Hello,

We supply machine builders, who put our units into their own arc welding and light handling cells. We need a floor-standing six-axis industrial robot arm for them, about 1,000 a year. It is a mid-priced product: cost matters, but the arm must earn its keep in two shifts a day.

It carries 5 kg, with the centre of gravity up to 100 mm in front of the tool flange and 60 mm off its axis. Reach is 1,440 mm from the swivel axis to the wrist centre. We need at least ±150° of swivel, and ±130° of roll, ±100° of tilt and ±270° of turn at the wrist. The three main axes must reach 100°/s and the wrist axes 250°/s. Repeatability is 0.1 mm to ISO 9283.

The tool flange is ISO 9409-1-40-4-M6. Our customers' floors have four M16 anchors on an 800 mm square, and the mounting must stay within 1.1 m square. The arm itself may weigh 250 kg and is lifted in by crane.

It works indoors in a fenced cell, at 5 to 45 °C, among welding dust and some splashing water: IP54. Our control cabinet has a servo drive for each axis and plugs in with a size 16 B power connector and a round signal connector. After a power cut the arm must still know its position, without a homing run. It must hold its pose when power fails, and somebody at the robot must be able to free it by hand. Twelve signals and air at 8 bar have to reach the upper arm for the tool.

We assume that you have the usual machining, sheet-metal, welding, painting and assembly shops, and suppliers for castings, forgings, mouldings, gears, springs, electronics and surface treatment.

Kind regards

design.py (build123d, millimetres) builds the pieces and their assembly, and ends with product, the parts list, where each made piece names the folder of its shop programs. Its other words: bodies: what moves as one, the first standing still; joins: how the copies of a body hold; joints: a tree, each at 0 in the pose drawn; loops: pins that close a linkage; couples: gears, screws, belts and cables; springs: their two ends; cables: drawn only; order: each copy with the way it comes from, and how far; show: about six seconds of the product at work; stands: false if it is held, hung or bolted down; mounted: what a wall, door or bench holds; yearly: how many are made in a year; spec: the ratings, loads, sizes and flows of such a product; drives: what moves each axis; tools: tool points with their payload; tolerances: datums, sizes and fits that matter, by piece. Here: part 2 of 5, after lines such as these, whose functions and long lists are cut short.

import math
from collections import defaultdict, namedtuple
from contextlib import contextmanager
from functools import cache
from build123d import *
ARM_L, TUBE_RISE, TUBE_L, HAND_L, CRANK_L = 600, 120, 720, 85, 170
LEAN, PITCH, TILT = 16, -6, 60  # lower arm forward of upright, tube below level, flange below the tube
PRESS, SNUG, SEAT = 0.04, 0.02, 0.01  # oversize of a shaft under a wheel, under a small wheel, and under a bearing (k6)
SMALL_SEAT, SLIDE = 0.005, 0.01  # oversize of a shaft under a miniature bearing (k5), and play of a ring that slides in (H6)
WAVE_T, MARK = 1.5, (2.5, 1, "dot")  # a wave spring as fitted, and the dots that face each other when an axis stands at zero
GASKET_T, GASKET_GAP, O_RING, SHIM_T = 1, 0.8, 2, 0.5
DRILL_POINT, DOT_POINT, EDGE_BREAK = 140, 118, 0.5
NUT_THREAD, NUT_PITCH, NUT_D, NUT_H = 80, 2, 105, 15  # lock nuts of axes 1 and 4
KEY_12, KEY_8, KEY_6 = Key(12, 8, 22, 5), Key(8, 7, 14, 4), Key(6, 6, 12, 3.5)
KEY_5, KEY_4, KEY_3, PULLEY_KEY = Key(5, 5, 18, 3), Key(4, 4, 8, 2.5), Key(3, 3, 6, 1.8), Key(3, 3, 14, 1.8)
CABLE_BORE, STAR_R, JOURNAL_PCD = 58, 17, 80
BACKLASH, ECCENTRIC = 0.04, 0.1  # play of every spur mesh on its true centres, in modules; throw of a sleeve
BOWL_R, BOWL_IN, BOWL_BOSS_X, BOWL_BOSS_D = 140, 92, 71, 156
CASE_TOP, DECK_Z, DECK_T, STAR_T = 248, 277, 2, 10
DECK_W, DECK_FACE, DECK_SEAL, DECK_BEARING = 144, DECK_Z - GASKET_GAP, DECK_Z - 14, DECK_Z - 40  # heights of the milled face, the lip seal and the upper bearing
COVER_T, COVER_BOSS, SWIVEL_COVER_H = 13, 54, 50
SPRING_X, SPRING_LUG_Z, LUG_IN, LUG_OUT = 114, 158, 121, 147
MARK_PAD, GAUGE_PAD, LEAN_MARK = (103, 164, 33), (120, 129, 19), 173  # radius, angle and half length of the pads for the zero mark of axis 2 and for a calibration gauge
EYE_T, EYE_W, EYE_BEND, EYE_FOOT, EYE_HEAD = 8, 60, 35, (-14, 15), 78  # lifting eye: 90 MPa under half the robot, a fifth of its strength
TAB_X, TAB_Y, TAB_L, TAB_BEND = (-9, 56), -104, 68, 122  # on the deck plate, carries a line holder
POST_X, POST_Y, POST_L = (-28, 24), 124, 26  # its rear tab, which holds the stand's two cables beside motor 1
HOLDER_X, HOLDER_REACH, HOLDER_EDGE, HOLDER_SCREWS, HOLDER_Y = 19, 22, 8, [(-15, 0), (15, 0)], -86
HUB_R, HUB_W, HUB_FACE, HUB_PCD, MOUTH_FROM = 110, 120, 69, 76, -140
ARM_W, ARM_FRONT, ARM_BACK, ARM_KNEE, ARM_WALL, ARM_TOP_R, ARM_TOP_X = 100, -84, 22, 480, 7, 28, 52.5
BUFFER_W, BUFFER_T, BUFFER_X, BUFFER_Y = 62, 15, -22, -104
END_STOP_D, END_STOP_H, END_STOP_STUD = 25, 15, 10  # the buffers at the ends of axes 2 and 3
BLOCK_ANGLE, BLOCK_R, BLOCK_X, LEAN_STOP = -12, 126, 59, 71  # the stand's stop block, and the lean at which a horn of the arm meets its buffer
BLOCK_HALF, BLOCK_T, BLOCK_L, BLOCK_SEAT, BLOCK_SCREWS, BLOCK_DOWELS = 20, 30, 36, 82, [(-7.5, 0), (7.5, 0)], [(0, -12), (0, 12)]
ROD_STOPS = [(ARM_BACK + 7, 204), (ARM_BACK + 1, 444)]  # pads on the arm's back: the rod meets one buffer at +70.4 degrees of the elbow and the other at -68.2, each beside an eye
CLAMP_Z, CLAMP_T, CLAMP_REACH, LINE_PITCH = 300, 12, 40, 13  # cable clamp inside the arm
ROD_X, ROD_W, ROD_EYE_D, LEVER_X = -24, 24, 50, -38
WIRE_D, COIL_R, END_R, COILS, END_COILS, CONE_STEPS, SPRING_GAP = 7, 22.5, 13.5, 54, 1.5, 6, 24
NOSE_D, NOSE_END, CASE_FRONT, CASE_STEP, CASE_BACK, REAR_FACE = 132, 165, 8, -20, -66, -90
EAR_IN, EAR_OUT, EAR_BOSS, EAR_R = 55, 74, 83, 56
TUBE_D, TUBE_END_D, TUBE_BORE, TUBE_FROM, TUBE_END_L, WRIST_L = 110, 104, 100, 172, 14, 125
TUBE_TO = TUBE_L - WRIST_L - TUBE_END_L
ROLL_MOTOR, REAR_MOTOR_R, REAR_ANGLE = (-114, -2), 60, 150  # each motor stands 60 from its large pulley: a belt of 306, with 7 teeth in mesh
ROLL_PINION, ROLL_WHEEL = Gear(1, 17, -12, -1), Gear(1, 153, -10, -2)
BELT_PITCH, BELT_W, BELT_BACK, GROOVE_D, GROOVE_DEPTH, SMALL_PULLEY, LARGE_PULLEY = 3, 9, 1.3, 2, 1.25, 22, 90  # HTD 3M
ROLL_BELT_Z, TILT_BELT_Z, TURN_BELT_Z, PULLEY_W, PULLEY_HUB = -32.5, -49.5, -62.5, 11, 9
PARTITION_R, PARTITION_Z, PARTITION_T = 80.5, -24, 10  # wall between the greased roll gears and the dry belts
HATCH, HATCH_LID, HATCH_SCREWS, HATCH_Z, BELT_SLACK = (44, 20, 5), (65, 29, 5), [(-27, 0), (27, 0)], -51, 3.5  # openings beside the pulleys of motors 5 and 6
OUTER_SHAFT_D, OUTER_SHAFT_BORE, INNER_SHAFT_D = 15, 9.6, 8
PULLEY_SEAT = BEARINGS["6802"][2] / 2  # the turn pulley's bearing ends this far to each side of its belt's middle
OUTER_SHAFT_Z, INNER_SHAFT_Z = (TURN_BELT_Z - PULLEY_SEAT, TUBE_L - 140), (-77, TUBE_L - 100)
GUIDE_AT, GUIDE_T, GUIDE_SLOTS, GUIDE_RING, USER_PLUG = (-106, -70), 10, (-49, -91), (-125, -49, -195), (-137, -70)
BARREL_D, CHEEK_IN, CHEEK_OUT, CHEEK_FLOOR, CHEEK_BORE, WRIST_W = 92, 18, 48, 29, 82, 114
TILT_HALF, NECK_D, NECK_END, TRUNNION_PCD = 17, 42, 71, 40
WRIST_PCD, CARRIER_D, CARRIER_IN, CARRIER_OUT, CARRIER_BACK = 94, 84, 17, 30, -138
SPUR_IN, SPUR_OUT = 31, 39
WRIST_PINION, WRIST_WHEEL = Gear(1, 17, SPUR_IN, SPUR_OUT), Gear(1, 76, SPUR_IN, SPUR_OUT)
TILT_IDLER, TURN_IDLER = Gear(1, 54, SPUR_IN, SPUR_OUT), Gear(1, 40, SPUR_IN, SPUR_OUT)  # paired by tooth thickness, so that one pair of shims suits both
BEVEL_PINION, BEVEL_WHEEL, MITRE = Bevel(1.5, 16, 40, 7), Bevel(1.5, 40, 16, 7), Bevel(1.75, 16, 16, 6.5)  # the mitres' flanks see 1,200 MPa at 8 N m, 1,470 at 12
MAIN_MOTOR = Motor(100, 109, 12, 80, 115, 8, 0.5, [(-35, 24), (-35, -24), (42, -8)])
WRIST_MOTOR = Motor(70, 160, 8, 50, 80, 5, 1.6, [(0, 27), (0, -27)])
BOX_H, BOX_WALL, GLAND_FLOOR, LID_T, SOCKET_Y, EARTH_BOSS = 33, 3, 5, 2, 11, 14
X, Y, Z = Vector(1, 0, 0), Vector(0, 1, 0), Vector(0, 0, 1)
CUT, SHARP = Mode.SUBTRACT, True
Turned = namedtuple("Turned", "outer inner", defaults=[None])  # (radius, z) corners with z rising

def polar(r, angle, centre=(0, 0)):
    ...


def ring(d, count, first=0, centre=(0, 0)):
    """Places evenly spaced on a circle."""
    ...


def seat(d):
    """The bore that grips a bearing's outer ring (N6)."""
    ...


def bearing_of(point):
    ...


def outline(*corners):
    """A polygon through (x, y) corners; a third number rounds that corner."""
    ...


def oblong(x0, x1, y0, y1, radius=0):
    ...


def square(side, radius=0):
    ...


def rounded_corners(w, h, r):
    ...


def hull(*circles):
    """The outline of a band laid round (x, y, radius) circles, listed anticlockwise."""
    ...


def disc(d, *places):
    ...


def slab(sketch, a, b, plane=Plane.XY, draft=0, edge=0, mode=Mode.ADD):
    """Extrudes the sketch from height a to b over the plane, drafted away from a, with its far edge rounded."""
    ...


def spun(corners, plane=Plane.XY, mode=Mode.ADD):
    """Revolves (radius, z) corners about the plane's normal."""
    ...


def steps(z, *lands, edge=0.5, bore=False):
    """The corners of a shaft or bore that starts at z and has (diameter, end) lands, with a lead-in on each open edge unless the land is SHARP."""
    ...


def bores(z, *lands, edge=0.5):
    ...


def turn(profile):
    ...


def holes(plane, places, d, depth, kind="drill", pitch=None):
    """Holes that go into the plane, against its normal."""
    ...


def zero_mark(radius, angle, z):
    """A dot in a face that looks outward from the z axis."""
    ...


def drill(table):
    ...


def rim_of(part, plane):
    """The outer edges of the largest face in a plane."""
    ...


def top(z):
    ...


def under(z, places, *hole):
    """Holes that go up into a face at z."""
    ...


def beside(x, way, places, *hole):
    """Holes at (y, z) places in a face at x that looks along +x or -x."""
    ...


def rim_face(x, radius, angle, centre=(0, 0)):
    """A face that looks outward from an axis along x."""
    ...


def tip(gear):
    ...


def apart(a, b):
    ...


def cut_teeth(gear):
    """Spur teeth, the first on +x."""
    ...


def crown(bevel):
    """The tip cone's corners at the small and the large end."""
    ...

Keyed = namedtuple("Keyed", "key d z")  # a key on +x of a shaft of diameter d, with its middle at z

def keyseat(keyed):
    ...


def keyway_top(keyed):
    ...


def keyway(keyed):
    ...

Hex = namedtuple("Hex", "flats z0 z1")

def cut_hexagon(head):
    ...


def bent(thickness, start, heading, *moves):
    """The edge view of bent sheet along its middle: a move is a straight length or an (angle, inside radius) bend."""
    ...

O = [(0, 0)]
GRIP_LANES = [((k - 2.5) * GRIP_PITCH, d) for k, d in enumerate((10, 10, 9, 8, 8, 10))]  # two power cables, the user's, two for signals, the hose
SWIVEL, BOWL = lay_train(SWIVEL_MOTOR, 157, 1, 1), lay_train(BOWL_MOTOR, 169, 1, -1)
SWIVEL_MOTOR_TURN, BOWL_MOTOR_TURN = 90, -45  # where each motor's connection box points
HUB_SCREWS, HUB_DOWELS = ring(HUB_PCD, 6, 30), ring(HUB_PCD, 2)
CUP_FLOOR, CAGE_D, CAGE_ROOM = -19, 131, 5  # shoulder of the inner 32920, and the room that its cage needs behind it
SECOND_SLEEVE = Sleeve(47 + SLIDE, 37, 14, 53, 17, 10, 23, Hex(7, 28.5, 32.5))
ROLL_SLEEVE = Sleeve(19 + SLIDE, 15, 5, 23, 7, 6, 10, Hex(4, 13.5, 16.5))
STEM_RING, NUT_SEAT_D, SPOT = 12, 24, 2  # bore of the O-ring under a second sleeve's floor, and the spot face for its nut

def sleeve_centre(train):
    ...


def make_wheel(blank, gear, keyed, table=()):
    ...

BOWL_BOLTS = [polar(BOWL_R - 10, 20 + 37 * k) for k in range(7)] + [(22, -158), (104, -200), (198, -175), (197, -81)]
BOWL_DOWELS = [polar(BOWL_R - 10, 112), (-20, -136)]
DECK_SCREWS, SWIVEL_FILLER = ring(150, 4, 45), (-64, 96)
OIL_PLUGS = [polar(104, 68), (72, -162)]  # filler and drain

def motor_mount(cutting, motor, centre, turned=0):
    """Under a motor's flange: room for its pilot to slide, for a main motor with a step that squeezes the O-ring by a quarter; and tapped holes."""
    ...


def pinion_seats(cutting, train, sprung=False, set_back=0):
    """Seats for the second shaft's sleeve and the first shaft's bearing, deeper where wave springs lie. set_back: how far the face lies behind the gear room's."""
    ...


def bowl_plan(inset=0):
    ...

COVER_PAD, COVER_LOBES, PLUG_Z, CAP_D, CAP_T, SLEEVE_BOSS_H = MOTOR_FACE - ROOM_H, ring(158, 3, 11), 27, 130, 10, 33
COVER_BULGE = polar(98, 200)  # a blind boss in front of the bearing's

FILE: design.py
def bowl_cover_holes(way):
    table = (pinion_seats(lambda *hole: under(0, *hole), BOWL, sprung=True) + under(0, BOWL_DOWELS, 8, 8.5, "ream")
             + under(0, O, seat(140), 25 + SHIM_T, "seat") + under(25 + SHIM_T, O, CAGE_D, CAGE_ROOM, "recess")
             + under(0, BOWL_BOLTS, 9, 19) + holes(top(COVER_T + 8), BOWL_BOLTS, 18, 8, "recess")
             + holes(top(SLEEVE_BOSS_H), [sleeve_centre(BOWL)], NUT_SEAT_D, SLEEVE_BOSS_H - WAVE_T - SECOND_SLEEVE.nut_z, "recess")
             + holes(top(COVER_BOSS), O, CAP_D, CAP_T + 2, "seat") + holes(top(COVER_BOSS), O, 126, 31, "recess")
             + holes(top(COVER_BOSS), COVER_LOBES, 8, 14, "tap") + holes(top(COVER_PAD), [BOWL.motor], 40, 22, "recess")
             + motor_mount(lambda *hole: holes(top(COVER_PAD), *hole), MAIN_MOTOR, BOWL.motor, BOWL_MOTOR_TURN)
             + holes(top(PLUG_Z + 2), OIL_PLUGS, 19, 2, "recess") + holes(top(PLUG_Z), OIL_PLUGS, 12, PLUG_Z - 5, "tap", 1.5))
    return [hole._replace(at=Vector(way * hole.at.X, hole.at.Y, hole.at.Z)) for hole in table]


@cache
def bowl_cover_hollow(way):
    with BuildPart() as hollow:
        slab(bowl_plan(20), 0, 11, draft=35)
        slab(disc(68, BOWL.motor), 0, 27, draft=5)
        for at, d in ((O[0], 158), (BOWL.second, 66), (BOWL.first, 53)):
            slab(disc(d, at), 0, 30, draft=-5, mode=CUT)
        if way < 0:
            mirror(about=Plane.YZ, mode=Mode.REPLACE)
    return hollow.part


@cache
def bowl_cover_casting(way):
    with BuildPart() as cover:
        slab(bowl_plan(), 0, COVER_T, draft=2, edge=1)
        loft([top(COVER_T) * bowl_plan(3), top(30) * hull((0, 0, 80), (*BOWL.motor, 36), (*BOWL.first, 24))], ruled=True)
        slab(disc(BOWL_BOSS_D + 2), COVER_T, COVER_BOSS, draft=2, edge=3)
        slab(disc(25, *COVER_LOBES), COVER_T, COVER_BOSS, draft=2, edge=2)
        slab(disc(66, BOWL.second), COVER_T, SLEEVE_BOSS_H, draft=5, edge=4)
        slab(Pos(BOWL.motor) * Rot(0, 0, BOWL_MOTOR_TURN) * square(MAIN_MOTOR.side + 2, 17), 5, COVER_PAD, draft=1.5)
        slab(disc(27, *OIL_PLUGS), 5, PLUG_Z + 2, draft=3)
        slab(disc(38, COVER_BULGE), 5, PLUG_Z + 1, draft=8, edge=5)
        if way < 0:
            mirror(about=Plane.YZ, mode=Mode.REPLACE)
        add(bowl_cover_hollow(way), mode=CUT)
    return cover.part


def make_bowl_cover(way):
    with BuildPart() as cover:
        add(bowl_cover_casting(way))
        chamfer(rim_of(cover, top(0)) + rim_of(cover, top(COVER_PAD)), EDGE_BREAK)
        drill(bowl_cover_holes(way))
    return cover.part


def make_left_bowl_cover():
    return make_bowl_cover(1)


def make_right_bowl_cover():
    return make_bowl_cover(-1)


STAR_STUDS = ring(76, 2)
DECK_PLATE_HOLES = holes(top(DECK_T), STAR_STUDS, 4, 3)
DECK_HALF, DECK_HOLE, TAB_HOLES = DECK_W / 2 - 1, 48, [(HOLDER_X + x, TAB_L - HOLDER_EDGE) for x, _ in HOLDER_SCREWS]
TAB = Plane((0, *polar(2 * DECK_T, 270 - TAB_BEND, (TAB_Y, 2 * DECK_T))), X, (0, *polar(1, 270 - TAB_BEND)))  # its front face, from the bend
POST, POST_HOLES = Plane((0, POST_Y + DECK_T, 2 * DECK_T), X, -Y), [(sum(POST_X) / 2 + x, POST_L - HOLDER_EDGE) for x, _ in HOLDER_SCREWS]


def deck_outline(tab_end, post_end):
    return outline((-DECK_HALF, DECK_HALF, 14), (-DECK_HALF, -DECK_HALF, 14), (TAB_X[0], -DECK_HALF), (TAB_X[0], tab_end),
                   (TAB_X[1], tab_end), (TAB_X[1], -DECK_HALF), (DECK_HALF, -55), (DECK_HALF, DECK_HALF, 14),
                   (POST_X[1], DECK_HALF), (POST_X[1], post_end), (POST_X[0], post_end), (POST_X[0], DECK_HALF))


def make_deck_plate():
    with BuildPart() as plate:
        slab(deck_outline(TAB_Y, POST_Y), 0, DECK_T)
        slab(bent(DECK_T, (POST_Y, DECK_T / 2), 0, (90, DECK_T), POST_L), *POST_X, Plane.YZ)
        slab(disc(5.5, *POST_HOLES), 0, -DECK_T, POST, mode=CUT)
        slab(bent(DECK_T, (TAB_Y, DECK_T / 2), 180, (-TAB_BEND, DECK_T), TAB_L), *TAB_X, Plane.YZ)
        slab(disc(DECK_HOLE), 0, DECK_T, mode=CUT)
        slab(disc(5.5, *DECK_SCREWS), 0, DECK_T, mode=CUT)
        slab(disc(5.5, *TAB_HOLES), 0, -DECK_T, TAB, mode=CUT)
        drill(DECK_PLATE_HOLES)
    return plate.part


STAR = [ring(2 * STAR_R, 6, 30)[k] for k in (4, 2, 5, 1, 3, 0)]  # where the line of each of the foot's lanes comes up: the arm's four beside the plane that the rod swings in
STAR_HOLES = holes(top(STAR_T), STAR_STUDS, 4.5, STAR_T + 1) + [hole for at, (_, d) in zip(STAR, GRIP_LANES) for hole in holes(top(STAR_T), [at], d + 0.5, STAR_T + 1)]


def star_outline():
    with BuildSketch() as plan:
        add(hull((*STAR_STUDS[0], 9), (0, 0, 33)))
        mirror(about=Plane.YZ)
    return plan.sketch


def make_star_guide():
    with BuildPart() as guide:
        slab(star_outline(), 0, STAR_T)
        drill(STAR_HOLES)
    return guide.part


def make_star_gasket():  # each hole is 1 smaller than its line, and closes round it as a lip
    with BuildPart() as sheet:
        slab(star_outline(), 0, GASKET_T)
        slab(disc(4, *STAR_STUDS), 0, GASKET_T, mode=CUT)
        for at, (_, d) in zip(STAR, GRIP_LANES):
            slab(disc(d - 1, at), 0, GASKET_T, mode=CUT)
    return sheet.part


EYE_R, EYE_HOLE, EYE_HOLE_AT, EYE_CORNER = 10, 34, 46, 12


def make_lifting_eye():
    knee = polar(EYE_R + EYE_T, EYE_BEND - 90, (EYE_FOOT[1], EYE_R + EYE_T))
    head = Plane((0, *knee), X, (0, *polar(1, EYE_BEND + 90)))
    with BuildPart() as eye:
        slab(bent(EYE_T, (EYE_FOOT[0], EYE_T / 2), 0, EYE_FOOT[1] - EYE_FOOT[0], (EYE_BEND, EYE_R), EYE_HEAD), -EYE_W / 2, EYE_W / 2, Plane.YZ)
        chamfer(eye.edges().filter_by(Axis((0, 0, 0), head.z_dir)).group_by(Axis.Y)[-1], EYE_CORNER)
        slab(disc(EYE_HOLE, (0, EYE_HOLE_AT)), 0, EYE_T, head, mode=CUT)
        slab(disc(11), 0, EYE_T, mode=CUT)
    return eye.part


# ================================================================ lower arm, crank, rod and springs
ARM_BOSSES = [(6, 412), (-36, 486)]  # tapped for the user's hose holders
ARM_BLEND = [(ARM_FRONT, 74, 45), (ARM_FRONT - 13, 50), (ARM_FRONT - 13, 0)]  # where the front runs into the hub
BAND_Z, BAND_PAD = (ARM_KNEE - 4, ARM_KNEE + 16), 6.5  # the band under the window. The elbow housing's nose meets its pad at 72 degrees, before the rod's buffer bottoms
CLAMP_Y, CABLE_WAY_X, PIN_SEAT_X = ARM_BACK - ARM_WALL, 25.5, 39.5
BRIDGE_Y = -12  # the back of the bridge between the elbow's bosses, which the lines pass when the tube points down
ROD_STOP_FACES = [Plane((ROD_X, y, z), X, Y) for y, z in ROD_STOPS]
HORN_FACE, HORN_X = BLOCK_HALF + END_STOP_H, 48
ARM_HOLES = (beside(HUB_FACE, 1, O, 50, 6, "seat") + beside(HUB_FACE, 1, HUB_SCREWS, 10, 29, "tap") + beside(HUB_FACE, 1, HUB_DOWELS, 8, 26, "ream")
             + beside(-HUB_FACE, -1, O, seat(125), 13, "seat") + beside(-HUB_FACE, -1, O, 117, 17, "recess")
             + [hole for way in (1, -1) for hole in beside(way * ARM_TOP_X, way, [(0, ARM_L)], 25, ARM_TOP_X - PIN_SEAT_X, "seat")
                + beside(way * PIN_SEAT_X, way, [(0, ARM_L)], 24, 17, "tap", 1.5) + beside(way * ARM_TOP_X, way, ARM_BOSSES, 6, 6, "tap")]
             + holes(Plane((0, BUFFER_Y, 0), X, -Y), [(BUFFER_X, 0)], 6, 15, "tap")
             + [hole for face in ROD_STOP_FACES for hole in holes(face.offset(1), O, END_STOP_D + 1, 1, "recess") + holes(face, O, 6, 17, "tap")]
             + holes(rim_face(54, HUB_R - 1, LEAN_MARK), O, *MARK) + beside(ARM_W / 2, 1, [(0, ARM_L - EAR_R - 4)], *MARK)  # zero marks of axes 2 and 3
             + holes(Plane((0, ARM_BACK + 1, CLAMP_Z + CLAMP_T / 2), X, Y), ring(30, 2), 11, 2, "recess")
             + holes(Plane((0, ARM_BACK - 1, CLAMP_Z + CLAMP_T / 2), X, Y), ring(30, 2), 5.5, 8))


def horn(way, over=0):
    """What meets the stand's buffer when the arm leans fully back (1) or forward (-1)."""
    corners = [(70, HORN_FACE - over), (BLOCK_R + 14 + over, HORN_FACE - over, 3), (BLOCK_R + 14 + over, HORN_FACE + 18 + over, 6), (70, HORN_FACE + 44 + over)]
    return Rot(0, 0, BLOCK_ANGLE + way * LEAN_STOP) * outline(*[(x, way * y, *r) for x, y, *r in corners][::way])


@cache
def arm_skin():
    with BuildPart() as skin:
        slab(outline((ARM_BACK, 0), (ARM_BACK, ARM_L + 8), (-22, ARM_L + 12), (-56, ARM_L - 26, 40), (ARM_FRONT, ARM_KNEE, 200), *ARM_BLEND),
             0, ARM_W / 2, Plane.YZ, draft=1.2, edge=11)
        slab(disc(2 * HUB_R), 0, HUB_W / 2, Plane.YZ, draft=1.2, edge=4)
        slab(disc(2 * HUB_R - 26), 50, HUB_FACE, Plane.YZ, draft=5)
        slab(disc(2 * ARM_TOP_R, (0, ARM_L)), 0, ARM_TOP_X, Plane.YZ, draft=1.2)
        slab(oblong(ARM_FRONT - 3, -36, *BAND_Z), 0, ARM_W / 2 + 1.5, Plane.YZ, draft=1.2)
        fillet(skin.edges().filter_by(Axis.Z).filter_by_position(Axis.X, 51, 52).sort_by(Axis.Y)[0], 13)
        slab(oblong(ARM_FRONT - BAND_PAD, ARM_FRONT, *BAND_Z), 0, 37, Plane.YZ, draft=1.2)
        slab(disc(21, *ARM_BOSSES), 40, ARM_TOP_X, Plane.YZ, draft=5, edge=EDGE_BREAK)
        mirror(about=Plane.YZ)
        for way in (1, -1):
            slab(horn(way, 1.2), 0, HUB_FACE - 1, Plane.YZ, draft=1.2)
        for y, z in ROD_STOPS:
            slab(oblong(ARM_BACK - 6, y + 0.5, z - 16, z + 16, 2), 0, ROD_X - 14, Plane.YZ, draft=1.2)
    return skin.part


@cache
def arm_room():
    inner, front = ARM_W / 2 - ARM_WALL, ARM_FRONT + ARM_WALL
    with BuildPart() as room:
        slab(disc(2 * HUB_R - 16), -54, 44, Plane.YZ)
        slab(oblong(-120, BUFFER_Y + 12, -60, 60), -60, 60, Plane.YZ, mode=CUT)
        for way in (1, -1):
            slab(outline((CLAMP_Y, 30), (CLAMP_Y, ARM_L - 30), (-50, ARM_L - 30), (front, ARM_KNEE, 190), (front, 30)), 0, way * inner, Plane.YZ, edge=5)
        slab(outline((0, 0), polar(160, MOUTH_FROM), (140, -140), polar(160, 35)), -54, 44, Plane.YZ)  # mouth for crank and cables
        with BuildSketch(mode=Mode.PRIVATE) as beside_horn:  # the line holder passes here
            add(outline((0, 0), polar(200, MOUTH_FROM), polar(200, -94)))
            Circle(HUB_R - 3, mode=CUT)
        slab(beside_horn.sketch, -1, HORN_X, Plane.YZ)
        slab(outline((-14, 0), (130, 0), (130, 152), (-4, 152)), -54, -8, Plane.YZ)  # slot that the crank swings into
        slab(outline((-35, BAND_Z[1] + 5, 16), (35, BAND_Z[1] + 5, 16), (35, ARM_L - 10, 5), (-35, ARM_L - 10, 5)), 30, 100, Plane.XZ)  # window
        slab(outline((-45, ARM_L - 45), (40, ARM_L - 45), (40, ARM_L + 35), (BRIDGE_Y, ARM_L + 35), (BRIDGE_Y, ARM_L, 20), (-30, ARM_L - 18)), -CABLE_WAY_X, CABLE_WAY_X, Plane.YZ)
    return room.part


def make_lower_arm():
    with BuildPart() as arm:
        add(arm_skin())
        add(arm_room(), mode=CUT)
        slab(Pos(BUFFER_X, 0) * square(BUFFER_W + 1, 8.5), -BUFFER_Y, HUB_R + 1, Plane.XZ, mode=CUT)
        drill(ARM_HOLES)
    return arm.part


def make_buffer():  # the rubber pad on the front of the hub
    with BuildPart() as buffer:
        slab(square(BUFFER_W, 8), 0, BUFFER_T, draft=3, edge=4)
        spun([(0, 0), (3.3, 0), (3.3, BUFFER_T - 4), (7, BUFFER_T - 4), (7.5, BUFFER_T), (0, BUFFER_T)], mode=CUT)
    return buffer.part


LINES_X, LINES_D = [(k - 1.5) * LINE_PITCH for k in range(4)], (10, 8, 9, 10)  # power, signals, user cable, hose
CLAMP_HOLES = holes(Plane((0, 0, CLAMP_T / 2), X, Y), ring(30, 2), 5, 13, "tap") + holes(top(CLAMP_T), [(LINES_X[3], -CLAMP_REACH)], 10.5, CLAMP_T + 1)


def cut_grips(y, edge):
    """Keyholes that the three cables are pressed into from the edge, and that pinch their sheaths."""
    for x, d in zip(LINES_X[:3], LINES_D):
        slab(disc(d - 0.3, (x, y)), 0, CLAMP_T, mode=CUT)
        slab(oblong(x - 0.4 * d, x + 0.4 * d, *sorted((y, edge))), 0, CLAMP_T, mode=CUT)


def make_cable_clamp():
    with BuildPart() as clamp:
        slab(oblong(-30, 30, -CLAMP_REACH - 11, 0, 4), 0, CLAMP_T)
        cut_grips(-CLAMP_REACH, -CLAMP_REACH - 11)
        drill(CLAMP_HOLES)
    return clamp.part


HOLDER_HOLES = holes(top(CLAMP_T), HOLDER_SCREWS, 5.5, CLAMP_T + 1) + holes(top(CLAMP_T), [(LINES_X[3], HOLDER_REACH)], 10.5, CLAMP_T + 1)


def make_line_holder():
    with BuildPart() as holder:
        slab(oblong(-28, 28, -HOLDER_EDGE, HOLDER_REACH + 10, 4), 0, CLAMP_T)
        cut_grips(HOLDER_REACH, HOLDER_REACH + 10)
        drill(HOLDER_HOLES)
    return holder.part


def rod_pin_seat(cutting, through):
    return cutting(15, 9, "seat") + cutting(12, through + 4, "tap")


CRANK_H, CRANK_T, CRANK_BOSS = HUB_FACE + LEVER_X, 14, 30  # z runs outward from the lever's inner face
CRANK_HOLES = (holes(top(CRANK_H), O, 50, 6, "seat") + holes(top(CRANK_H), HUB_SCREWS, 10, CRANK_H + 3, "tap") + holes(top(CRANK_H), HUB_DOWELS, 8, 10, "ream")
               + rod_pin_seat(lambda *hole: under(0, [(-CRANK_L, 0)], *hole), CRANK_BOSS))

CRANK_SEAT, CRANK_SEAT_Z, CRANK_HUB_D = 100 + SEAT, CRANK_H - 13, 108


@cache
def crank_casting():
    with BuildPart() as crank:
        slab(hull((0, 0, CRANK_HUB_D / 2 + 0.5), (-CRANK_L, 0, 20)), 0, CRANK_T, draft=2)
        slab(disc(CRANK_HUB_D), 0, CRANK_H, draft=2)
        slab(disc(34, (-CRANK_L, 0)), 0, CRANK_BOSS, draft=2, edge=2)
        slab(hull((-82, 0, 22), (-134, 0, 12)), CRANK_T, 8, draft=10, edge=3, mode=CUT)
    return crank.part


def make_crank():
    with BuildPart() as crank:
        add(crank_casting())
        spun([(CRANK_SEAT / 2, CRANK_SEAT_Z), (60, CRANK_SEAT_Z), (60, CRANK_H), (CRANK_SEAT / 2, CRANK_H)], mode=CUT)
        drill(CRANK_HOLES)
    return crank.part


ROD_EYES = [(0, 0), (0, ARM_L)]
ROD_HOLES = holes(top(ROD_W / 2), ROD_EYES, seat(35), ROD_W / 2 + 7, "seat") + holes(top(ROD_W / 2), ROD_EYES, 30, ROD_W + 0.5, "recess")


@cache
def rod_casting():
    with BuildPart() as rod:
        slab(oblong(-13, 13, 0, ARM_L), 0, 10, draft=3, edge=2)
        slab(hull((0, 45, 7), (0, ARM_L - 45, 7)), 10, 5, draft=20, edge=2, mode=CUT)
        slab(disc(ROD_EYE_D, *ROD_EYES), 0, ROD_W / 2, draft=3)
        mirror(about=Plane.XY)
    return rod.part


def make_parallel_rod():
    with BuildPart() as rod:
        add(rod_casting())
        drill(ROD_HOLES)
    return rod.part


ROD_PIN, ROD_PIN_HEX = Turned(steps(-43.5, (12, -25), (9.4, -22), (14.99, 7), (20, 7.5), (26, 14))), Hex(22, 9, 14)
ROD_PIN_THREAD = (12, 1.75, -43.5, -25)
ROD_SPACER = Turned(steps(LEVER_X - ROD_X, (27, -7.5), (20, -7), edge=0.3), bores(LEVER_X - ROD_X, (15.1, -7), edge=0.3))
# The pin's M24 thread draws its collar, the bearing's cone and the spacer against the arm. At the worst 107 N m its seat presses with 40 MPa.
ELBOW_PIN = Turned(steps(CABLE_WAY_X, (24, PIN_SEAT_X - 1.5), (21.7, PIN_SEAT_X + 1), (24.99, 76), (31, 77), (35, 96), (17, SPRING_X - 7)))
ELBOW_CONE_X = EAR_BOSS - 22
ELBOW_SPACER = Turned(steps(ARM_TOP_X, (32, ELBOW_CONE_X), edge=0.3), bores(ARM_TOP_X, (25.02, ELBOW_CONE_X), edge=0.3))
ELBOW_PIN_HEX, ELBOW_PIN_THREAD = Hex(30, 88, 96), (24, 1.5, CABLE_WAY_X, PIN_SEAT_X - 1.5)
ELBOW_PIN_HOLES = holes(top(SPRING_X - 7), O, 10, 15, "tap")


def make_rod_pin():
    with BuildPart() as pin:
        turn(ROD_PIN)
        cut_hexagon(ROD_PIN_HEX)
    return pin.part


def make_rod_spacer():
    with BuildPart() as spacer:
        turn(ROD_SPACER)
    return spacer.part


def make_elbow_pin():
    with BuildPart() as pin:
        turn(ELBOW_PIN)
        cut_hexagon(ELBOW_PIN_HEX)
        drill(ELBOW_PIN_HOLES)
    return pin.part


def make_elbow_spacer():  # the inner seal runs on it
    with BuildPart() as spacer:
        turn(ELBOW_SPACER)
    return spacer.part


SPRING_SPAN = math.dist(polar(ARM_L, LEAN), (SPRING_LUG_Z, 0))  # from eye to eye
SPRING_L, SPRING_FREE_L = SPRING_SPAN - 2 * SPRING_GAP, COILS * WIRE_D + 1  # as it sits, and close wound: at 5.4 N/mm it pulls 80 N upright and 750 N at 70 degrees
CONE = [END_R + (COIL_R - END_R) * k / CONE_STEPS for k in range(1, CONE_STEPS)]
SPRING_END = [END_R] * round(2 * END_COILS) + CONE
HALF_TURNS = SPRING_END + [COIL_R] * (2 * COILS - 2 * len(SPRING_END)) + SPRING_END[::-1]  # the radius of each
PLUG_D = 2 * END_R - WIRE_D + PRESS
SPRING_PLUG = Turned([(r, SPRING_GAP + z) for r, z in ((9, 0), (PLUG_D / 2, 1), (PLUG_D / 2, 12.2), (16, 27), (16, 30), (15, 31))])  # its head lies in the spring's cone
SPRING_PLUG_HOLES = under(SPRING_GAP, O, 10, 35, "tap")


def coil(points):
    path = Edge.make_spline(points)
    with BuildPart() as wire:
        sweep(Plane(path @ 0, z_dir=path % 0) * disc(WIRE_D), Wire([path.trim(k / COILS, (k + 1) / COILS) for k in range(COILS)]))
    return wire.part


def make_spring():
    points, centre = [], 0
    for k, radius in enumerate(HALF_TURNS):
        centre += (HALF_TURNS[max(k - 1, 0)] - radius) * (-1) ** k
        points += [(*polar(radius, 180 * (k + j / 8), (centre, 0)), SPRING_L * (k + j / 8) / len(HALF_TURNS)) for j in range(8)]
    return coil(points + [(END_R, 0, SPRING_L)])


def make_spring_plug():
    with BuildPart() as plug:
        turn(SPRING_PLUG)
        drill(SPRING_PLUG_HOLES)
    return plug.part


# ================================================================ elbow housing and tube
ROLL_PINION_AT = polar(apart(ROLL_WHEEL, ROLL_PINION), REAR_ANGLE)
ROLL_SLEEVE_AT, ROLL_PAD = polar(ECCENTRIC, REAR_ANGLE + 90, ROLL_PINION_AT), ROLL_SLEEVE.nut_z  # one milled pad carries motor 4 and the sleeve's nut
REAR_MOTORS = ring(2 * REAR_MOTOR_R, 2, REAR_ANGLE)
PULLEY_WAY = 32  # a motor goes in BELT_SLACK nearer to the large pulley, where its flanges pass through the slack belt
REAR_SCREWS = [(-141, -27), (-136, 48), (-12, 87), (50, 71), (85, 18), (-55, -67)]
HOLDER_BOLTS = [(x, HOLDER_Y) for x, _ in HOLDER_SCREWS]
REAR_DOWELS = [(-142, 20), (71, 50)]
ELBOW_AXIS, GREASE_PLUG = [(-TUBE_RISE, 0)], Plane((93, 0, -39.5), Y, X)
PARTITION_SEAT = PARTITION_Z + PARTITION_T
PARTITION_SCREWS, PARTITION_DOWELS = ([polar(r, REAR_ANGLE + way * angle) for way in (-1, 1)] for r, angle in ((90, 20), (88, 13)))
ROLL_FILLER = Plane((85, 0, -7), Y, X)
HATCHES = [Plane((-66, 93.5, HATCH_Z), X, Y), Plane((*polar(-96, REAR_ANGLE), HATCH_Z), (*polar(1, REAR_ANGLE - 90), 0), (*polar(-1, REAR_ANGLE), 0))]
HATCH_SEAT, HATCH_SUNK = (HATCH_LID[0] + 2, 42, 6), 10
ELBOW_JIG_HOLES = (under(PARTITION_SEAT, PARTITION_SCREWS, 5, 13, "tap")
                   + [hole for hatch in HATCHES for hole in holes(hatch, HATCH_SCREWS, 4, 15, "tap")]
                   + beside(EAR_OUT, 1, [(8 - TUBE_RISE - EAR_R, 0)], *MARK) + zero_mark(69, 0, NOSE_END - 9))  # zero marks of axes 3 and 4
ELBOW_HOLES = (holes(top(NOSE_END), O, 120, 10, "seat") + holes(top(NOSE_END - 10), O, seat(115), 16, "seat") + under(0, O, seat(115), 19, "seat")
               + under(PARTITION_Z, O, tip(ROLL_WHEEL) + 2, -PARTITION_Z, "recess") + holes(ROLL_FILLER.offset(2), O, 11, 2, "recess") + holes(ROLL_FILLER, O, 5, 9, "tap")
               + motor_mount(lambda *hole: holes(top(ROLL_PAD), *hole), WRIST_MOTOR, ROLL_MOTOR) + holes(top(ROLL_PAD), [ROLL_MOTOR], PULLEY_WAY, ROLL_PAD + 2, "recess")
               + under(0, [ROLL_SLEEVE_AT], ROLL_SLEEVE.d, ROLL_SLEEVE.length, "seat") + holes(top(ROLL_PAD), [ROLL_SLEEVE_AT], ROLL_SLEEVE.stem + 0.5, 4)
               + under(PARTITION_SEAT, PARTITION_DOWELS, 5, 7, "ream")
               + under(CASE_BACK, REAR_SCREWS + HOLDER_BOLTS, 5, 12, "tap") + under(CASE_BACK, REAR_DOWELS, 5, 7, "ream") + under(CASE_BACK, [GUIDE_AT], 9, 12)
               + holes(GREASE_PLUG.offset(1), O, 19, 3, "recess") + holes(GREASE_PLUG.offset(-2), O, 12, 15, "tap", 1.5)
               + [hole for way in (1, -1) for hole in beside(way * EAR_BOSS, way, ELBOW_AXIS, seat(47), EAR_BOSS - ELBOW_CONE_X + SHIM_T, "seat")
                  + beside(way * (ELBOW_CONE_X - SHIM_T), way, ELBOW_AXIS, 42, 7, "seat")]
               + rod_pin_seat(lambda *hole: beside(LEVER_X, 1, [(-TUBE_RISE, -CRANK_L)], *hole), EAR_OUT + LEVER_X))


def gear_case_plan(radius, roof, side, pad=False):
    """A drum round the tube with a lobe for the roll drive."""
    with BuildSketch() as plan:
        Circle(radius)
        add(outline((0, -38), (0, radius - 0.5), (side, roof, 56), (side, -38, 8)))
        if pad:
            add(motor_pad())
    return plan.sketch


def motor_pad():
    return Rot(0, 0, REAR_ANGLE) * oblong(-97, 97, -37, 37, 8)


def roll_pad():
    with BuildSketch() as pad:
        add(oblong(-149, -77, -38, 35, 8))
        add(disc(ROLL_SLEEVE.d + 6, ROLL_PINION_AT))
    return pad.sketch


def partition_plan(over=0):
    return hull((0, 0, PARTITION_R + over), (*PARTITION_SCREWS[0], 11 + over), (*ROLL_PINION_AT, 19 + over), (*PARTITION_SCREWS[1], 11 + over))


@cache
def elbow_room():
    with BuildPart() as room:
        spun([(0, CASE_BACK - 5), (76, CASE_BACK - 5), (76, 0), (53, 0), (53, 26), (59, 32), (59, 126), (53, 132), (53, NOSE_END + 5), (0, NOSE_END + 5)])
        slab(partition_plan(1), CASE_BACK - 5, PARTITION_Z)
        slab(hull((*ROLL_PINION_AT, 46.5), (*ROLL_MOTOR, 18)), CASE_BACK - 5, PARTITION_Z)
        slab(hull((*ROLL_PINION_AT, 14), (0, 0, 14)), CASE_BACK, 0)
        slab(disc(PULLEY_WAY + 1, ROLL_MOTOR), CASE_BACK, 0)
        for hatch in HATCHES:
            slab(outline(*rounded_corners(*HATCH)), -24, 5, hatch)
    return room.part


@cache
def elbow_casting():
    with BuildPart() as ear:
        slab(hull((-TUBE_RISE, 0, EAR_R), (-60, -56, 10), (-20, -56, 10), (-20, 118, 10)), EAR_IN, EAR_OUT, Plane.YZ, edge=5)
        slab(disc(78, *ELBOW_AXIS), EAR_OUT - 1, EAR_BOSS, Plane.YZ, edge=4)
    with BuildPart() as housing:
        spun([(0, 0), (NOSE_D / 2, 0), (NOSE_D / 2, 132), (69, 140), (69, NOSE_END - 6), (64, NOSE_END), (0, NOSE_END)])
        slab(gear_case_plan(86, 84, -149), CASE_STEP, CASE_FRONT, edge=2)
        slab(roll_pad(), 0, ROLL_PAD)
        slab(gear_case_plan(94, 96, -152, pad=True), CASE_BACK, CASE_STEP, edge=4)
        slab(disc(150, (0, 27)), CASE_BACK, -42, edge=6)
        slab(oblong(-60, 60, -62, -12), 0, 96)
        add([ear.part, ear.part.mirror(Plane.YZ)])
        slab(hull((-TUBE_RISE - 6, -CRANK_L, 26), (-108, -70, 12), (-110, -20, 10), (-166, -20, 10), (-154, -85, 31)), -EAR_IN, -EAR_OUT, Plane.YZ, edge=5)  # lever for the rod
        slab(disc(32, (-TUBE_RISE, -CRANK_L)), -EAR_IN, LEVER_X, Plane.YZ)
        slab(hull((*GUIDE_AT, 13), (-72, -50, 22)), CASE_BACK, CASE_BACK + 10)
        add(elbow_room(), mode=CUT)
    return housing.part


def open_rim(housing):
    """The joint face's edges, except those that the ears and the lever shield."""
    return [edge for edge in rim_of(housing, top(CASE_BACK)) if edge.center().Y > -40 or edge.center().X > EAR_IN]


def make_elbow_housing():
    with BuildPart() as housing:
        add(elbow_casting())
        chamfer(open_rim(housing), EDGE_BREAK)
        slab(partition_plan(0.5), PARTITION_Z, PARTITION_SEAT, mode=CUT)
        for hatch in HATCHES:
            slab(outline(*rounded_corners(*HATCH_SEAT)), 0, HATCH_SUNK, hatch, mode=CUT)
        drill(ELBOW_HOLES + ELBOW_JIG_HOLES)
    return housing.part


PARTITION_HOLES = (under(0, O, 120, 7, "seat") + under(0, [ROLL_PINION_AT], 22, 7, "seat") + under(7, [ROLL_PINION_AT], 16, 4, "recess")
                   + under(0, PARTITION_SCREWS, 9.5, 5, "recess") + under(0, PARTITION_SCREWS, 5.5, PARTITION_T + 1) + under(0, PARTITION_DOWELS, 5, PARTITION_T + 0.5, "ream"))


def partition_blank():
    with BuildPart() as blank:
        slab(partition_plan(), 0, PARTITION_T)
        slab(disc(112), 0, PARTITION_T, mode=CUT)
    return blank.part


def make_partition():
    with BuildPart() as partition:
        add(partition_blank())
        drill(PARTITION_HOLES)
    return partition.part


def make_hatch_lid():
    with BuildPart() as lid:
        slab(outline(*rounded_corners(*HATCH_LID)), 0, LID_T)
        slab(disc(4.5, *HATCH_SCREWS), 0, LID_T, mode=CUT)
    return lid.part


REAR_COVER_T, REAR_WAY_D, REAR_WAY_R = 10, 30, REAR_MOTOR_R - 3  # the pulleys' ways lie inward, which leaves 3.5 of wall to the roll pinion's bearing
REAR_COVER_HOLES = (holes(top(CASE_BACK), [ROLL_PINION_AT], 19 + SLIDE, 5 + WAVE_T, "seat")
                    + holes(top(CASE_BACK), REAR_DOWELS, 5, 6, "ream") + holes(top(CASE_BACK), REAR_SCREWS + HOLDER_BOLTS, 5.5, 12)
                    + [hole for at in REAR_MOTORS for hole in motor_mount(lambda *hole: under(REAR_FACE, *hole), WRIST_MOTOR, at, REAR_ANGLE)]
                    + under(REAR_FACE, ring(2 * REAR_WAY_R, 2, REAR_ANGLE), REAR_WAY_D, CASE_BACK - REAR_FACE + 0.5, "recess"))


@cache
def rear_cover_hollow():  # for the rearmost belt and its pulley
    with BuildPart() as hollow:
        slab(hull((0, 0, 49), (*REAR_MOTORS[1], 16.5)), CASE_BACK, CASE_BACK - 4.5, draft=5)
        slab(disc(38), CASE_BACK, CASE_BACK - 14, draft=5)
    return hollow.part


@cache
def rear_cover_casting():
    with BuildPart() as cover:
        for plan in (disc(188), outline((0, -38, 2), (0, 93.5, 2), (-152, 96, 56), (-152, -38, 8))):
            slab(plan, CASE_BACK, CASE_BACK - REAR_COVER_T, draft=2)
        slab(motor_pad(), CASE_BACK, REAR_FACE, draft=2)
        add(rear_cover_hollow(), mode=CUT)
    return cover.part


def make_rear_cover():
    with BuildPart() as cover:
        add(rear_cover_casting())
        drill(REAR_COVER_HOLES)
    return cover.part


GUIDE_LANES = (-140, -128)
GUIDE_HOLES = holes(top(CASE_BACK), [GUIDE_AT], 8, 18, "tap") + holes(top(CASE_BACK), [USER_PLUG], 20, GUIDE_T + 3, "tap", 1.5)


@cache
def cable_guide_casting():
    back, (ring_x, ring_y, ring_z) = CASE_BACK - GUIDE_T, GUIDE_RING
    with BuildPart() as guide:
        slab(hull((*USER_PLUG, 16), (*GUIDE_AT, 15)), back, CASE_BACK)
        for y in GUIDE_SLOTS:
            slab(hull((GUIDE_LANES[0], y, 10), (-108, y, 10)), back, CASE_BACK)
        spun([(0, back), (14, back), (13, back - 16), (7, back - 40), (7, ring_z - 6), (0, ring_z - 6)], Plane((*GUIDE_AT, 0)))
        slab(hull((ring_x, ring_y, 19), (*GUIDE_AT, 8)), ring_z - 7, ring_z + 7, edge=3)
        slab(disc(26, (ring_x, ring_y)), ring_z - 7, ring_z + 7, mode=CUT)
        for y in GUIDE_SLOTS:
            slab(hull((GUIDE_LANES[0], y, 6.5), (-114, y, 6.5)), back, CASE_BACK, mode=CUT)
    return guide.part


def make_cable_guide():
    with BuildPart() as guide:
        add(cable_guide_casting())
        drill(GUIDE_HOLES)
    return guide.part


ARM_TUBE = Turned([(TUBE_D / 2, TUBE_FROM), (TUBE_END_D / 2, TUBE_TO)], bores(TUBE_FROM, (TUBE_BORE, TUBE_TO), edge=0))
ROLL_KEY, FRONT_SEAT_Z = Keyed(KEY_6, 85, -1.5), 138
TUBE_SPINDLE = Turned(steps(-26, (NUT_THREAD, -14), (77, -9), (85 + PRESS, 7), (90 - SLIDE, FRONT_SEAT_Z), (90 + SEAT, 152), (97, 154), (100, NOSE_END + 1), (TUBE_D, TUBE_FROM),
                            (TUBE_BORE - 0.2, TUBE_FROM + 10), edge=1),
                      bores(-26, (seat(32), -17), (27, -12, SHARP), (68, 14), (80, TUBE_FROM + 10)))
TUBE_SPINDLE_THREAD = (NUT_THREAD, NUT_PITCH, -26, -14)
TUBE_MARK = zero_mark(TUBE_D / 2, 0, TUBE_FROM - 3)
TUBE_SPACER = Turned([(48, 19), (48, NOSE_END - 26)], [(45.1, 19), (45.1, NOSE_END - 26.5), (45.6, NOSE_END - 26)])
WRIST_SCREWS = ring(WRIST_PCD, 6)
TUBE_END = Turned(steps(-22, (TUBE_BORE - 0.2, -TUBE_END_L), (TUBE_END_D, 0)), bores(-22, (CARRIER_D, 0)))
TUBE_END_HOLES = holes(top(0), WRIST_SCREWS, 5, 10, "tap")
ROLL_BLANK = Turned(steps(-10, (tip(ROLL_WHEEL), -2, SHARP), (97, 6)), bores(-10, (85, 6)))
ROLL_SHAFT = Turned(steps(CASE_BACK - 5, (10 + SMALL_SEAT, CASE_BACK), (11.98, -12), (tip(ROLL_PINION), -1, SHARP), (12.5, 0), (10 + SMALL_SEAT, 5), edge=0.3))
ROLL_PULLEY_KEY, TURN_PULLEY_KEY = Keyed(PULLEY_KEY, 12, ROLL_BELT_Z - 6.5), Keyed(PULLEY_KEY._replace(length=10), INNER_SHAFT_D, TURN_BELT_Z - 8.5)
TILT_PULLEY_KEY = Keyed(PULLEY_KEY._replace(sunk=1.3), OUTER_SHAFT_D, TILT_BELT_Z + 6.5)  # shallow, for the hollow shaft's wall


def make_tube_spacer():  # takes the nut's pull between the inner rings; faced short of the housing's shoulders by the pair's measured end play and 0.03 more, for preload
    with BuildPart() as spacer:
        turn(TUBE_SPACER)
    return spacer.part


def make_tube_spindle():
    with BuildPart() as spindle:
        turn(TUBE_SPINDLE)
        keyseat(ROLL_KEY)
        drill(TUBE_MARK)
    return spindle.part


def make_arm_tube():
    with BuildPart() as tube:
        turn(ARM_TUBE)
    return tube.part


def make_tube_end():
    with BuildPart() as end:
        turn(TUBE_END)
        drill(TUBE_END_HOLES)
    return end.part


def make_roll_wheel():
    return make_wheel(ROLL_BLANK, ROLL_WHEEL, ROLL_KEY)


def make_roll_pinion():
    with BuildPart() as pinion:
        turn(ROLL_SHAFT)
        cut_teeth(ROLL_PINION)
        keyseat(ROLL_PULLEY_KEY)
    return pinion.part


Rim = namedtuple("Rim", "teeth d z0 z1")
SMALL_RIM, LARGE_RIM = (Rim(teeth, round(teeth * BELT_PITCH / math.pi - 0.76, 2), *ends)
                        for teeth, *ends in ((SMALL_PULLEY, -50, -20), (LARGE_PULLEY, -PULLEY_W / 2, PULLEY_W / 2)))
MOTOR_KEY = Keyed(PULLEY_KEY, 10, -37)  # the belt's 130 N bend the motor's shaft with 39 MPa at most
MOTOR_PULLEY = Turned(steps(SMALL_RIM.z0, (SMALL_RIM.d, SMALL_RIM.z1, SHARP)), bores(SMALL_RIM.z0, (MOTOR_KEY.d, SMALL_RIM.z1), edge=0.3))
PULLEY_FLANGE = Turned([(11.4, 4.9), (11.8, 5.3), (11.8, 7.5)], [(SMALL_RIM.d / 2 - PRESS + r, z) for r, z in ((0.3, 4.9), (0, 5.2), (0, 7.5))])  # from the belt's middle; it bites the teeth like a knurl
PULLEY_SPACER_Z = TURN_BELT_Z + PULLEY_SEAT, TILT_BELT_Z - PULLEY_W / 2
PULLEY_SPACER = Turned([(8.75, z) for z in PULLEY_SPACER_Z], [(OUTER_SHAFT_D / 2 + 0.1, z) for z in PULLEY_SPACER_Z])
SET_SCREW_Z, SET_SCREW_L = (PULLEY_W + PULLEY_HUB) / 2, 5


def groove_centre(rim):
    return rim.d / 2 - GROOVE_DEPTH + GROOVE_D / 2


def cut_grooves(rim):
    with BuildPart() as groove:
        slab(hull((groove_centre(rim), 0, GROOVE_D / 2), (rim.d / 2 + 1, 0, GROOVE_D / 2)), rim.z0, rim.z1)
    with PolarLocations(0, rim.teeth):
        add(groove.part, mode=CUT)


def hub_radius(keyed):
    return keyway_top(keyed) + SET_SCREW_L


def pulley_blank(keyed):
    end = PULLEY_W / 2 + PULLEY_HUB
    pocket = [(seat(24), PULLEY_SEAT), (21, PULLEY_SEAT + 0.5, SHARP)] if keyed is TURN_PULLEY_KEY else []  # seat of a 6802, and relief for its inner ring
    return Turned(steps(-PULLEY_W / 2, (LARGE_RIM.d, PULLEY_W / 2, SHARP), (2 * hub_radius(keyed), end)), bores(-PULLEY_W / 2, *pocket, (keyed.d, end), edge=0.3))


def pulley_holes(keyed):
    return beside(hub_radius(keyed), 1, [(0, SET_SCREW_Z)], 4, SET_SCREW_L + 4, "tap")


def make_motor_pulley():
    with BuildPart() as pulley:
        turn(MOTOR_PULLEY)
        cut_grooves(SMALL_RIM)
        keyway(MOTOR_KEY)
    return pulley.part


def make_pulley_flange():
    with BuildPart() as flange:
        turn(PULLEY_FLANGE)
    return flange.part


def make_pulley(keyed):
    with BuildPart() as pulley:
        turn(pulley_blank(keyed))
        cut_grooves(LARGE_RIM)
        keyway(keyed._replace(z=0))
        drill(pulley_holes(keyed))
    return pulley.part


def make_roll_pulley():
    return make_pulley(ROLL_PULLEY_KEY)


def make_tilt_pulley():
    return make_pulley(TILT_PULLEY_KEY)


def make_turn_pulley():
    return make_pulley(TURN_PULLEY_KEY)


def make_pulley_spacer():  # from the tilt pulley to the inner ring of the turn pulley's bearing, which it keeps in its seat
    with BuildPart() as spacer:
        turn(PULLEY_SPACER)
    return spacer.part


INNER_PIN_Z = INNER_SHAFT_Z[1] - 4
INNER_SHAFT_HOLES = beside(INNER_SHAFT_D / 2, 1, [(0, INNER_PIN_Z)], 3, 9, "ream")


def make_outer_shaft():
    with BuildPart() as shaft:
        slab(disc(OUTER_SHAFT_D), *OUTER_SHAFT_Z)
        slab(disc(OUTER_SHAFT_BORE), *OUTER_SHAFT_Z, mode=CUT)
        keyseat(TILT_PULLEY_KEY)
    return shaft.part


def make_inner_shaft():
    with BuildPart() as shaft:
        slab(disc(INNER_SHAFT_D), *INNER_SHAFT_Z)
        keyseat(TURN_PULLEY_KEY)
        drill(INNER_SHAFT_HOLES)
    return shaft.part


# ================================================================ wrist
def wrist_centres(idler):
    """How far the idler and the cross shaft of one train lie behind axis 5."""
    first = apart(WRIST_WHEEL, idler)
    return first, first + apart(idler, WRIST_PINION)


WRIST_TRAINS = {1: wrist_centres(TILT_IDLER), -1: wrist_centres(TURN_IDLER)}
CARRIER_SCREWS, CARRIER_DOWELS, CARRIER_FACE = ring(75, 2, 90), ring(76, 2, 78), 3 - WRIST_L
CARRIER_SEAT, SHIM_EDGE = CARRIER_FACE + SHIM_T, 33  # the housing's face under the two shims, and their straight edge
FLUTE_R, FLUTE_W, FLUTE_Z = 42.5, 16, (8 - WRIST_L, -70)  # recesses for the wrist's six screws
NIPPLE_AT, NIPPLE_X = (-19, -58), 46
BARREL_MARKS = rim_face(0, BARREL_D / 2, 160)  # zero marks of axis 5
WRIST_MARK = holes(BARREL_MARKS, [(CHEEK_IN + 3, 0)], *MARK)
WRIST_HOLES = (under(-WRIST_L, O, CARRIER_D, WRIST_L + CARRIER_SEAT, "seat") + under(-WRIST_L, WRIST_SCREWS, 5.5, 9)
               + under(CARRIER_SEAT, CARRIER_SCREWS, 4, 11, "tap") + under(CARRIER_SEAT, CARRIER_DOWELS, 4, 7, "ream")
               + [hole for way in (1, -1) for hole in beside(way * (CHEEK_OUT + 4), way, O, BARREL_D + 1, 4, "recess")
                  + beside(way * CHEEK_OUT, way, O, CHEEK_BORE, CHEEK_OUT - CHEEK_FLOOR, "seat")
                  + beside(way * CHEEK_FLOOR, way, O, 65 + SLIDE, 7, "seat") + beside(way * (CHEEK_FLOOR - 7), way, O, 58, 5, "seat")]
               + beside(-NIPPLE_X - 6, -1, [NIPPLE_AT], 11, 6, "recess") + beside(-NIPPLE_X, -1, [NIPPLE_AT], 5, 8, "tap"))


def flute_plane(angle):
    return Plane.YZ.rotated((0, 0, angle))


@cache
def wrist_skin():
    with BuildPart() as skin:
        loft([top(-WRIST_L) * square(TUBE_END_D, TUBE_END_D / 2 - 1), top(-60) * oblong(-50, 50, -47, 47, 28), top(-8) * oblong(-47, 47, -45, 45, 18)])
        slab(disc(BARREL_D), -CHEEK_OUT, CHEEK_OUT, Plane.YZ)
        slab(oblong(-13, 13, -53, 53), -WRIST_L, -78)  # pads on top and underneath
        slab(oblong(-60, 60, -48, 60), -CHEEK_IN, CHEEK_IN, Plane.YZ, mode=CUT)
        with BuildSketch(mode=Mode.PRIVATE) as relief:  # lets the neck swing to 115 degrees
            add([oblong(20, 60, -48, 0), oblong(-60, -20, -48, 0)])
            Circle(BARREL_D / 2 + 0.3, mode=CUT)
        slab(relief.sketch, -NECK_D / 2 - 1.5, NECK_D / 2 + 1.5, Plane.YZ, mode=CUT)
    return skin.part


@cache
def wrist_room():
    with BuildPart() as room:
        slab(oblong(-40, 40, -29.5, 29.5, 2), -WRIST_L - 5, -52)
        slab(oblong(-21, 21, -32.5, 32.5, 2), -WRIST_L - 5, -52)
        for x in (CHEEK_FLOOR, -40):
            slab(oblong(x, x + 40 - CHEEK_FLOOR, -29.5, 29.5, 2), -53, -24)
    return room.part


def make_wrist_housing():
    with BuildPart() as housing:
        add(wrist_skin())
        add(wrist_room(), mode=CUT)
        for at in WRIST_SCREWS:
            slab(oblong(-FLUTE_W / 2, FLUTE_W / 2, *FLUTE_Z, 3.5), FLUTE_R, 70, flute_plane(bearing_of(at)), mode=CUT)
        drill(WRIST_HOLES + WRIST_MARK)
    return housing.part


CARRIER_END, CARRIER_WELL, CARRIER_PLAY = -147, -133, 0.1
KEEPER_Y = 19  # two screws with large washers hold each cross shaft's bearing against its shoulder
CARRIER_HOLES = (holes(top(CARRIER_WELL), O, seat(32), 11, "seat") + under(CARRIER_END, O, 27, 5, "recess") + under(CARRIER_BACK, CARRIER_SCREWS, 4.5, 17)
                 + under(CARRIER_BACK, CARRIER_DOWELS, 4, 17, "ream")
                 + [hole for way, (idler, cross) in WRIST_TRAINS.items()
                    for hole in beside(way * CARRIER_OUT, way, [(0, -cross)], 28 + SLIDE, 12, "seat") + beside(way * CARRIER_OUT, way, [(0, -cross)], 24, 14, "recess")
                    + beside(way * CARRIER_OUT, way, [(-KEEPER_Y, -cross), (KEEPER_Y, -cross)], 4, 9, "tap") + beside(way * CARRIER_OUT, way, [(0, -idler)], 8, 14, "ream")])


@cache
def gear_carrier_casting():
    with BuildPart() as carrier:
        slab(disc(CARRIER_D - CARRIER_PLAY), CARRIER_BACK, CARRIER_FACE)
        slab(disc(42), CARRIER_BACK, CARRIER_END, edge=2)
        slab(oblong(-CARRIER_IN, CARRIER_IN, -26, 26, 3), CARRIER_WELL, CARRIER_FACE, mode=CUT)
        for way in (1, -1):
            slab(outline((-24, CARRIER_FACE), (24, CARRIER_FACE), (24, -78), (12, -52.5, 8), (-12, -52.5, 8), (-24, -78)), way * CARRIER_IN, way * CARRIER_OUT, Plane.YZ)
    return carrier.part


def make_gear_carrier():
    with BuildPart() as carrier:
        add(gear_carrier_casting())
        drill(CARRIER_HOLES)
    return carrier.part


def make_carrier_shim():  # a pair is picked that leaves both idlers 0.03 of play at their wheels; the aluminium takes 0.013 of it at 5 C
    with BuildPart() as shim:
        slab(disc(CARRIER_D - 1), 0, SHIM_T)
        slab(oblong(-20, 20, SHIM_EDGE, CARRIER_D), 0, SHIM_T, mode=Mode.INTERSECT)
        slab(disc(4.3, CARRIER_SCREWS[0], CARRIER_DOWELS[0]), 0, SHIM_T, mode=CUT)
    return shim.part


TRUNNION_SCREWS, TRUNNION_HEADS, TILT_WHEEL_HEADS = ring(TRUNNION_PCD, 4, 45), 27, 36  # from these seats the screws end 11 from axis 6, clear of its mitre
MITRE_SEAT, NECK_STEP, NECK_BEARING, NECK_RING_Z = 19, 50, 53, 63  # along axis 6: inner bearing, shoulder, outer bearing, threaded ring
NECK_THREAD, NECK_TAPPED = (36, 1, NECK_RING_Z, NECK_END - 2.5), 9.5
TILT_BODY_MARKS = holes(BARREL_MARKS, [(TILT_HALF - 3, 0)], *MARK) + zero_mark(NECK_D / 2, -90, NECK_END - 3)
TILT_BODY_HOLES = (holes(top(NECK_END), O, 35 + SLIDE, NECK_END - NECK_STEP, "seat") + holes(top(NECK_END), O, NECK_THREAD[0], NECK_TAPPED, "thread", NECK_THREAD[1])
                   + holes(top(NECK_STEP), O, 30 + SLIDE, NECK_STEP - 6, "seat")
                   + [hole for way in (1, -1) for hole in beside(way * (TILT_HALF + 5), way, O, BARREL_D + 3, 5, "recess")
                      + beside(way * TILT_HALF, way, O, 32, 2 * TILT_HALF + 1 if way > 0 else 2, "seat") + beside(way * TILT_HALF, way, TRUNNION_SCREWS, 4, 7.5, "tap")])


@cache
def tilt_body_casting():
    with BuildPart() as body:
        spun([(0, 20), (36, 20), (33, 31), (NECK_D / 2, 58, 20), (NECK_D / 2, NECK_END), (0, NECK_END)])
        slab(oblong(-NECK_D / 2 - 0.5, NECK_D / 2 + 0.5, -50, 50), 0, NECK_END, mode=Mode.INTERSECT)
        slab(disc(BARREL_D), -TILT_HALF - 1, TILT_HALF + 1, Plane.YZ)
    return body.part


def make_tilt_body():
    with BuildPart() as body:
        add(tilt_body_casting())
        drill(TILT_BODY_HOLES + TILT_BODY_MARKS)
    return body.part


def bevel_head(bevel, back):
    """The outside of a bevel pinion's blank, from its small end to its back face."""
    small, large = crown(bevel)
    return [small, large, (large[0], back)]


def mitre_head(radius=14.8, back=16):
    """A mitre's blank: tip cone, a land that passes the neck's bore, and back cone."""
    (small, large), heel = crown(MITRE), MITRE.module * MITRE.teeth
    return [small, (radius, large[1] * radius / large[0]), (radius, heel - radius), (heel - back, back)]


CROSS_KEY, MITRE_KEY, FLANGE_KEY = Keyed(KEY_3, 10, 13.2), Keyed(KEY_4, 12, 38.5), Keyed(KEY_4, 12, 68)
TILT_PINION = Turned(bevel_head(BEVEL_PINION, 31) + steps(31, (22, 33.5), (20 + SEAT, 60))[1:], bores(crown(BEVEL_PINION)[0][1], (10, 39.5), (OUTER_SHAFT_D - PRESS, 60), edge=0.3))
TURN_PINION_END, THRUST_T = 35.1, 1.95

TURN_PINION = Turned(steps(13.5, (12, crown(BEVEL_PINION)[0][1]))[:-2] + [(6, crown(BEVEL_PINION)[0][1])] + bevel_head(BEVEL_PINION, 31) + [(6.5, 31), (6.5, TURN_PINION_END)],
                     bores(13.5, (INNER_SHAFT_D, TURN_PINION_END), edge=0.3))
TURN_PIN_Z = TUBE_L - WRIST_TRAINS[-1][1] - INNER_PIN_Z
TURN_PINION_HOLES = beside(6, 1, [(0, TURN_PIN_Z)], 3, 13, "ream")
BEVEL_HUB_D, BEVEL_DISH_D, BEVEL_HUB, BEVEL_WEB, BEVEL_BACK, CROSS_BEARING, DRAW_SEAT = 17, 44, 10, 13.7, 16.5, CARRIER_OUT - 12, 31.5
CROSS_PINION = Turned(steps(BEVEL_HUB + 0.3, (10 + SNUG, CARRIER_IN), (12 + SMALL_SEAT, CARRIER_OUT), (14.4, SPUR_IN), (tip(WRIST_PINION), SPUR_OUT, SHARP), edge=0.3))
CROSS_PINION_HOLES = holes(top(SPUR_OUT), O, 7.6, SPUR_OUT - DRAW_SEAT, "recess") + holes(top(DRAW_SEAT), O, 4.3, 22)  # a screw draws wheel, shim and inner ring together
IDLER_PIN = Turned(steps(CARRIER_IN + 0.5, (8 + SNUG, CARRIER_OUT), (15, SPUR_IN), (12 + SMALL_SEAT, SPUR_OUT), edge=0.3))
MITRE_TAIL = 22  # the mitre shaft reaches across the tilt body to a second bearing in the tilt wheel
TILT_BLANK = Turned(steps(15.5, (31.97, TILT_HALF), (50 + SEAT, CHEEK_FLOOR), (54, SPUR_IN), (tip(WRIST_WHEEL), SPUR_OUT, SHARP), edge=0.3),
                    bores(15.5, (22 + SLIDE, MITRE_TAIL + WAVE_T), (17, SPUR_OUT)))
TILT_WHEEL_HOLES = holes(top(SPUR_OUT), TRUNNION_SCREWS, 4.5, 23) + holes(top(SPUR_OUT), TRUNNION_SCREWS, 7.6, SPUR_OUT - TILT_WHEEL_HEADS, "recess")
TURN_BLANK = Turned(steps(SPUR_IN, (tip(WRIST_WHEEL), SPUR_OUT, SHARP), (24, 44)), bores(SPUR_IN, (58, 33), (12, 44)))
TRUNNION = Turned(steps(15.5, (31.97, TILT_HALF), (50 + SEAT, CHEEK_FLOOR + SHIM_T), (54, 32), edge=0.3), bores(15.5, (28 + SLIDE, MITRE_SEAT + 7 + SHIM_T), (24, 32), edge=0.3))
TRUNNION_HOLES = holes(top(32), TRUNNION_SCREWS, 4.5, 16) + holes(top(32), TRUNNION_SCREWS, 7.6, 32 - TRUNNION_HEADS, "recess")
MITRE_SHAFT = Turned(steps(-MITRE_TAIL, (10 + SMALL_SEAT, 6 - MITRE_TAIL), (12.5, crown(MITRE)[0][1], SHARP), edge=0.3) + mitre_head()
                     + steps(16, (18.5, MITRE_SEAT, SHARP), (15 + SMALL_SEAT, 33), (12 + SNUG, 44), edge=0.3))
FLANGE_WELL = 74  # a screw and washer here clamp the flange, both inner rings and the sleeve between them against the mitre's shoulder
